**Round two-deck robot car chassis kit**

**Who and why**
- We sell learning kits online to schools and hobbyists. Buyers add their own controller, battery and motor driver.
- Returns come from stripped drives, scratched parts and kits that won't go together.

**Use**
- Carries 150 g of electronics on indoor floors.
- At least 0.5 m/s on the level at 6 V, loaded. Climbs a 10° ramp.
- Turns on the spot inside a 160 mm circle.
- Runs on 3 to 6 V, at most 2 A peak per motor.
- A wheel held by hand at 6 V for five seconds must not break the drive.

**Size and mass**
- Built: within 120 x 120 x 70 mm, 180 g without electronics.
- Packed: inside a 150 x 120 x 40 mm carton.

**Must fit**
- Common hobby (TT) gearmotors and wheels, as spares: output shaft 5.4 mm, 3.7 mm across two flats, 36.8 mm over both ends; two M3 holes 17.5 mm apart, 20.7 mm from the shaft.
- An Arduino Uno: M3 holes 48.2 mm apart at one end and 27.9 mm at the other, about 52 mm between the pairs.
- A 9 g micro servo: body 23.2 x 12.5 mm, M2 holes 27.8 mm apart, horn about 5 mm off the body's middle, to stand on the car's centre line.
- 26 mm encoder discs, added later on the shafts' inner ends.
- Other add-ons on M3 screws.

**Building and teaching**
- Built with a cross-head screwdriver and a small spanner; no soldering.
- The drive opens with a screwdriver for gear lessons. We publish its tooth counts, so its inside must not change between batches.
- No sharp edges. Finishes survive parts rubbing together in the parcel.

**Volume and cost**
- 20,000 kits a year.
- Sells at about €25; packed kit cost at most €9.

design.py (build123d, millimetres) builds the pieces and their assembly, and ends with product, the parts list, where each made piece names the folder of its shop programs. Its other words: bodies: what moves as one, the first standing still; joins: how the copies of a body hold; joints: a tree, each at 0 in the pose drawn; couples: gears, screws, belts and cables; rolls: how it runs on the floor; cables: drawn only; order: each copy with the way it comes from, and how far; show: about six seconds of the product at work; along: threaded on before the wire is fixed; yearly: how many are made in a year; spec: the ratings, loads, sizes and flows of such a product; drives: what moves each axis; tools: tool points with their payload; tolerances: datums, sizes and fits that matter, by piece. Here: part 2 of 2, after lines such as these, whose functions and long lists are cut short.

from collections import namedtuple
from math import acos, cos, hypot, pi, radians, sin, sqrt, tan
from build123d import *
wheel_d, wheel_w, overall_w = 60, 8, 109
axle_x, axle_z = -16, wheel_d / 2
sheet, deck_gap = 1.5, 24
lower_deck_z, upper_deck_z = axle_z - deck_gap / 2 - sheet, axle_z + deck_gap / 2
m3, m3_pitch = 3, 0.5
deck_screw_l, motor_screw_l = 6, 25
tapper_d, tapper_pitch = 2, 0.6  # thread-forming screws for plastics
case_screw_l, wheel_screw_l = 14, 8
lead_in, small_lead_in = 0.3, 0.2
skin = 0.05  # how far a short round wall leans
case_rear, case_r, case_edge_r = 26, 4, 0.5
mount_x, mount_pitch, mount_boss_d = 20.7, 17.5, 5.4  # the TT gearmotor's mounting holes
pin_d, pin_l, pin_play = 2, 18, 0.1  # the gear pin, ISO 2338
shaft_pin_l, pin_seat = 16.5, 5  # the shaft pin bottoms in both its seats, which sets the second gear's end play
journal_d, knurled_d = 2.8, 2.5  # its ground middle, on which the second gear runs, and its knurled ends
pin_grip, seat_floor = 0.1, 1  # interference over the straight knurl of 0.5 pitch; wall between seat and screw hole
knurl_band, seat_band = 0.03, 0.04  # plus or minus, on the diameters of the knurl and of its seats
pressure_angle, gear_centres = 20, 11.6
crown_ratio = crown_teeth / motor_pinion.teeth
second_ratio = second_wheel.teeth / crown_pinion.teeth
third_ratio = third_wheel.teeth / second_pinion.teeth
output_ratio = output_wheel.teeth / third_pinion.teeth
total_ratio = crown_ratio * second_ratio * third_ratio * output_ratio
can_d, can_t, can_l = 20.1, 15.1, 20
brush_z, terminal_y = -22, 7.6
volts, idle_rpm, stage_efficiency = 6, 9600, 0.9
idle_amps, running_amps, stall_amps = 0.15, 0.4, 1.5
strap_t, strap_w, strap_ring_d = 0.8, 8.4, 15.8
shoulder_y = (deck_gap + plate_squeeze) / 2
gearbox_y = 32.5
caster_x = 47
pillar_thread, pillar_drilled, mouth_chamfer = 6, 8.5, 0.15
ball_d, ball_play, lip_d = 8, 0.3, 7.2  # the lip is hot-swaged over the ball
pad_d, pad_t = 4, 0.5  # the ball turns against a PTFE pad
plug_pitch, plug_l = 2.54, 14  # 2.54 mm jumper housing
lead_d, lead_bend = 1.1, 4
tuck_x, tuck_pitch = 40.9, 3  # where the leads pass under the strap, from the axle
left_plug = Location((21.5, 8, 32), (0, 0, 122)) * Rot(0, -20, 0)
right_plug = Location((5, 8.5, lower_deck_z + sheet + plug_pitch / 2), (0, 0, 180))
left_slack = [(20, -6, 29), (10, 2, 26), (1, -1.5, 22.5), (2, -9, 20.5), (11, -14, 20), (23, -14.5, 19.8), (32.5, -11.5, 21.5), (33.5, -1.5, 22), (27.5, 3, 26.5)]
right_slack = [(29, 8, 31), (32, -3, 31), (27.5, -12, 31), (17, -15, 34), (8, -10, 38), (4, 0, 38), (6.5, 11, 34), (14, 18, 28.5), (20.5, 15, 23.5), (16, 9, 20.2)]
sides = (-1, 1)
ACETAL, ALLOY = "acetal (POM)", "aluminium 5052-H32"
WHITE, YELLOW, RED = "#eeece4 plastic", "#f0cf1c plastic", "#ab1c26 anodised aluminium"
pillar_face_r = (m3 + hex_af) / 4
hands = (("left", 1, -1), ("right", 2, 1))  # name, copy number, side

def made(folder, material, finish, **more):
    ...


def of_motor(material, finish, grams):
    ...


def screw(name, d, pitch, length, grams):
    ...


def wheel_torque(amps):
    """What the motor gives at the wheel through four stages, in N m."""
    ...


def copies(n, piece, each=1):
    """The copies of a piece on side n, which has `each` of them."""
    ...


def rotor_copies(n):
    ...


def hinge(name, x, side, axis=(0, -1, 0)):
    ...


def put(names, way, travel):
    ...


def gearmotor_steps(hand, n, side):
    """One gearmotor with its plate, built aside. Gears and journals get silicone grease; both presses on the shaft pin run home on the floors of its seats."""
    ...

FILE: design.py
def wheel_steps(hand, n, side):
    out = (0, side, 0)
    return [{"group": f"{hand} wheel", "steps": [{"put": [f"Wheel-{n}"]}, put(f"Tyre-{n}", out, 15)]},
            put(f"@{hand} wheel", out, 20), put(f"Wheel screw-{n}", out, 15)]


def lead(colour, side, up, plug, way, slack):
    """From the upper or lower solder tab through under the strap, which holds it; then beside its fellow into one way of a plug."""
    y, tab_z, edge_z = side * (gearbox_y - (can_t + lead_d) / 2 - skin), axle_z + up * terminal_y, axle_z - up * (strap_w + lead_d) / 2
    x = axle_x + tuck_x + up * tuck_pitch / 2
    points = [*[((along, y + side * lead_in, tab_z), (-1, 0, 0)) for along in (axle_x + case_rear - brush_z, x + lead_bend)],
              ((x, y, tab_z - up * lead_bend), (0, 0, -up)), ((x, y, edge_z), (0, 0, -up)), ((x, y - side * lead_bend, edge_z - up * lead_bend), (0, -side, 0))]
    run = [Vector(x, y, axle_z), *map(Vector, slack), plug.position]
    for before, point, after in zip(run, run[1:], run[2:]):
        heading = after - before
        beside = heading.cross(Vector(0, 0, 1)).cross(heading).normalized()
        points.append((point - beside * up * 0.6 * lead_d, heading))
    mouth, end = ((plug * Pos(along, way * plug_pitch / 2, 0)).position for along in (-2, 2))
    points += [(mouth, end - mouth), (end, end - mouth)]
    return {"d": lead_d, "finish": f"{colour} plastic", "through": [["chassis", list(p), list(Vector(d).normalized())] for p, d in points]}


product = {
    "name": "Two-deck round robot car chassis",
    "yearly": 20000,
    "pieces": {
        "Deck": made("deck", ALLOY, RED),
        "Motor plate": made("motor_plate", ALLOY, RED, threads=[
            {"male": False, "d": m3, "pitch": m3_pitch, "from": [0, side * mount_pitch / 2, sheet], "to": [0, side * mount_pitch / 2, 0]} for side in sides]),
        "Pillar": made("pillar", "brass C360", "brass", threads=[
            {"male": False, "d": m3, "pitch": m3_pitch, "from": [0, 0, end], "to": [0, 0, abs(end - pillar_thread)]} for end in (0, deck_gap)]),
        "Caster stem": made("caster_stem", "brass C360", "brass"),
        "Caster cup": made("caster_cup", ACETAL, WHITE, set=True),
        "Inner case": made("inner_case", "ABS", YELLOW),
        "Outer case": made("outer_case", "ABS", YELLOW),
        "Motor strap": made("motor_strap", "TPU", "clear", flexible=True),
        "Motor pinion": made("motor_pinion", ACETAL, WHITE),
        "Crown gear": made("crown_gear", ACETAL, WHITE),
        "Second gear": made("second_gear", ACETAL, WHITE),
        "Third gear": made("third_gear", ACETAL, WHITE),
        "Output gear": made("output_gear", ACETAL, WHITE),
        "Inner shaft": made("inner_shaft", ACETAL, WHITE),
        "Shaft pin": made("shaft_pin", "bolt steel 23MnB4", "steel"),
        "Wheel": made("wheel", "ABS", "black plastic"),
        "Tyre": made("tyre", "silicone", "black rubber"),
        "Caster ball": {"bought": f"nylon ball {ball_d} mm", "material": "PA6", "finish": WHITE, "grams": 0.3},
        "Caster pad": {"bought": f"PTFE thrust disc {pad_d} x {pad_t}", "material": "PTFE", "finish": WHITE, "grams": 0.014},
        "Deck screw": screw(f"small pan-head screw M3x{deck_screw_l}, cross recess", m3, m3_pitch, deck_screw_l, 0.55),
        "Motor screw": screw(f"small pan-head screw M3x{motor_screw_l}, cross recess", m3, m3_pitch, motor_screw_l, 1.4),  # tightened to 0.08 N m: 13 MPa under the head, which ABS bears for good
        "Nut": {"bought": "ISO4032 M3", "finish": "nickel"},  # plain; nothing but its torque locks it
        "Gear pin": {"bought": f"ISO2338 {pin_d}x{pin_l}"},
        "Case screw": screw(f"pan-head screw for plastics PA 2x{case_screw_l}", tapper_d, -tapper_pitch, case_screw_l, 0.3),
        "Wheel screw": screw(f"washer-head screw for plastics PWA 2x{wheel_screw_l}", tapper_d, -tapper_pitch, wheel_screw_l, 0.3),
        "Motor can": of_motor("steel", "zinc steel", 5.4),
        "Motor bush": of_motor("sintered bronze", "bronze", 0.3),
        "Motor magnet": of_motor("ferrite", "dark grey plastic", 2.3),
        "Magnet spring": of_motor("spring steel", "steel", 0.1),
        "Motor end cap": of_motor("PA6", "black plastic", 0.9),
        "Motor brush": of_motor("phosphor bronze", "bronze", 0.05),
        "Motor shaft": of_motor("steel", "steel", 0.9),
        "Motor armature": of_motor("electrical steel", "steel", 3.5),
        "Motor coil": of_motor("copper", "copper", 0.6),
        "Motor commutator": of_motor("copper", "copper", 0.3),
        "Plug": {"bought": "2-way jumper plug, 2.54 mm pitch, 3 A", "material": "PA6", "finish": "black plastic", "grams": 0.3},
    },
    "bodies": {
        "chassis": ["Deck-1"],
        "caster ball": ["Caster ball-1"],
        **{name: members for hand, n, _ in hands for name, members in {
            f"{hand} wheel": [f"{piece}-{n}" for piece in ("Output gear", "Shaft pin", "Inner shaft", "Wheel", "Tyre", "Wheel screw")],
            f"{hand} third gear": [f"Third gear-{n}"],
            f"{hand} second gear": [f"Second gear-{n}"],
            f"{hand} crown gear": [f"Crown gear-{n}"],
            f"{hand} rotor": [*rotor_copies(n), f"Motor pinion-{n}"]}.items()},
    },
    # The tyre isn't pressed but stretched over its rim, and the strap isn't snapped but stretched over its hooks
    "joins": [["Caster cup-1", "Caster stem-1", "overmould"],
              *[[f"{a}-{n}", f"{b}-{n}", how] for n in (1, 2) for a, b, how in (
                  ("Shaft pin", "Inner shaft", "press"), ("Shaft pin", "Output gear", "press"),
                  ("Motor pinion", "Motor shaft", "press"), ("Tyre", "Wheel", "press"),
                  ("Motor strap", "Inner case", "snap"), ("Motor strap", "Outer case", "snap"))]],
    "joints": [*[joint for hand, _, side in hands for joint in (
                   hinge(f"{hand} wheel", axle_x, side), hinge(f"{hand} third gear", axle_x + gear_centres, side),
                   hinge(f"{hand} second gear", axle_x, side), hinge(f"{hand} crown gear", axle_x + gear_centres, side),
                   hinge(f"{hand} rotor", axle_x + case_rear, side, (side, 0, 0)))],
               {"name": "caster", "type": "ball", "on": "chassis", "moves": "caster ball", "at": [caster_x, 0, ball_d / 2], "axis": [0, -1, 0]}],
    "couples": [{"follows": f"{hand} {follower}", "drive": f"{hand} {driver}", "ratio": -ratio, "between": [f"{a}-{n}", f"{b}-{n}"]}
                for hand, n, _ in hands for follower, driver, ratio, a, b in (
                    ("third gear", "wheel", output_ratio, "Third gear", "Output gear"),
                    ("second gear", "third gear", third_ratio, "Second gear", "Third gear"),
                    ("crown gear", "second gear", second_ratio, "Crown gear", "Second gear"),
                    ("rotor", "crown gear", crown_ratio, "Motor pinion", "Crown gear"))],
    "drives": [{"joint": f"{hand} wheel", "by": [f"Motor can-{n}", f"Motor armature-{n}"], "rated": wheel_torque(running_amps), "peak": wheel_torque(stall_amps),
                "speed": round(idle_rpm / total_ratio * 360 / 60), "brake": False} for hand, n, _ in hands],
    "tools": [{"on": "Deck-2", "at": [0, 0, upper_deck_z + sheet], "payload_kg": 0.15}],  # two small boards and a cell, estimated
    "rolls": {"along": [-1, 0, 0], "wheels": [*[[f"{hand} wheel", f"Tyre-{n}"] for hand, n, _ in hands], ["caster.turn", "Caster ball-1"]]},
    # Supply: one rail of 3 to 6 V, 0.4 A running and 1.5 A peak for each motor, from the two H-bridges that the builder adds.
    # Left motor: red and black 26 AWG leads, about 150 mm long, from its brush tabs to Plug-1. Right motor: the same to Plug-2.
    # Red is on the upper tab at the left and on the lower at the right, as on two like motors; the plugs pass through the servo window.
    # The kit has no battery, board, switch, brake, encoder or sensor.
    "cables": [
        lead("red", -1, 1, left_plug, 1, left_slack), lead("black", -1, -1, left_plug, -1, left_slack),
        lead("red", 1, -1, right_plug, 1, right_slack), lead("black", 1, 1, right_plug, -1, right_slack),
    ],
    "order": [
        {"put": ["Deck-1"]},
        put(copies(1, "Pillar", 4), (0, 0, 1), 20),
        put(copies(1, "Deck screw", 4), (0, 0, -1), 12),
        # the cup is moulded round the stem, not pushed on
        # its lip is swaged over once pad and ball are in
        {"group": "caster", "steps": [{"put": ["Caster stem-1"]}, *[put(f"Caster {piece}-1", (0, 0, -1), 10) for piece in ("cup", "pad", "ball")]]},
        put("@caster", (0, 0, -1), 12),
        put("Nut-1", (0, 0, 1), 30),
        *[step for hand in hands for step in (gearmotor_steps(*hand), put(f"@{hand[0]} gearmotor", (0, 0, 1), 35))],
        put(["Plug-1", "Plug-2"], (0, 0, 1), 30),  # they come with the gearmotors, on leads soldered before the strap goes on
        put("Deck-2", (0, 0, 1), 20),
        put(copies(2, "Deck screw", 4), (0, 0, 1), 12),
        *[step for hand in hands for step in wheel_steps(*hand)],
    ],
    "show": [{"move": {"roll": 200}, "seconds": 2}, {"move": {"roll": -100}, "seconds": 2.5}, {"move": {"roll": 0}, "seconds": 1.5}],
    # Shoulders and pillars are held close, so that the decks always clamp the motor plates; knurls and seats, so that the shaft pin always grips
    "tolerances": {
        "Shaft pin": {"features": [{"at": [knurled_d / 2, 0, z], "size": [-knurl_band, knurl_band]} for z in (pin_seat / 2, shaft_pin_l - pin_seat / 2)]},
        **{piece: {"features": [{"at": [(knurled_d - pin_grip) / 2, 0, pin_seat / 2], "size": [-seat_band, seat_band]}]} for piece in ("Output gear", "Inner shaft")},
        "Motor plate": {"datums": [[0, -shoulder_y, sheet / 2]], "features": [{"at": [0, shoulder_y, sheet / 2], "place": 0.05}]},
        "Pillar": {"datums": [[0, pillar_face_r, 0]], "features": [{"at": [0, pillar_face_r, deck_gap], "place": 0.03}]}},
    "spec": {"size": [None, overall_w, wheel_d], "grams": 150, "volts": volts},  # the mass is an estimate
}
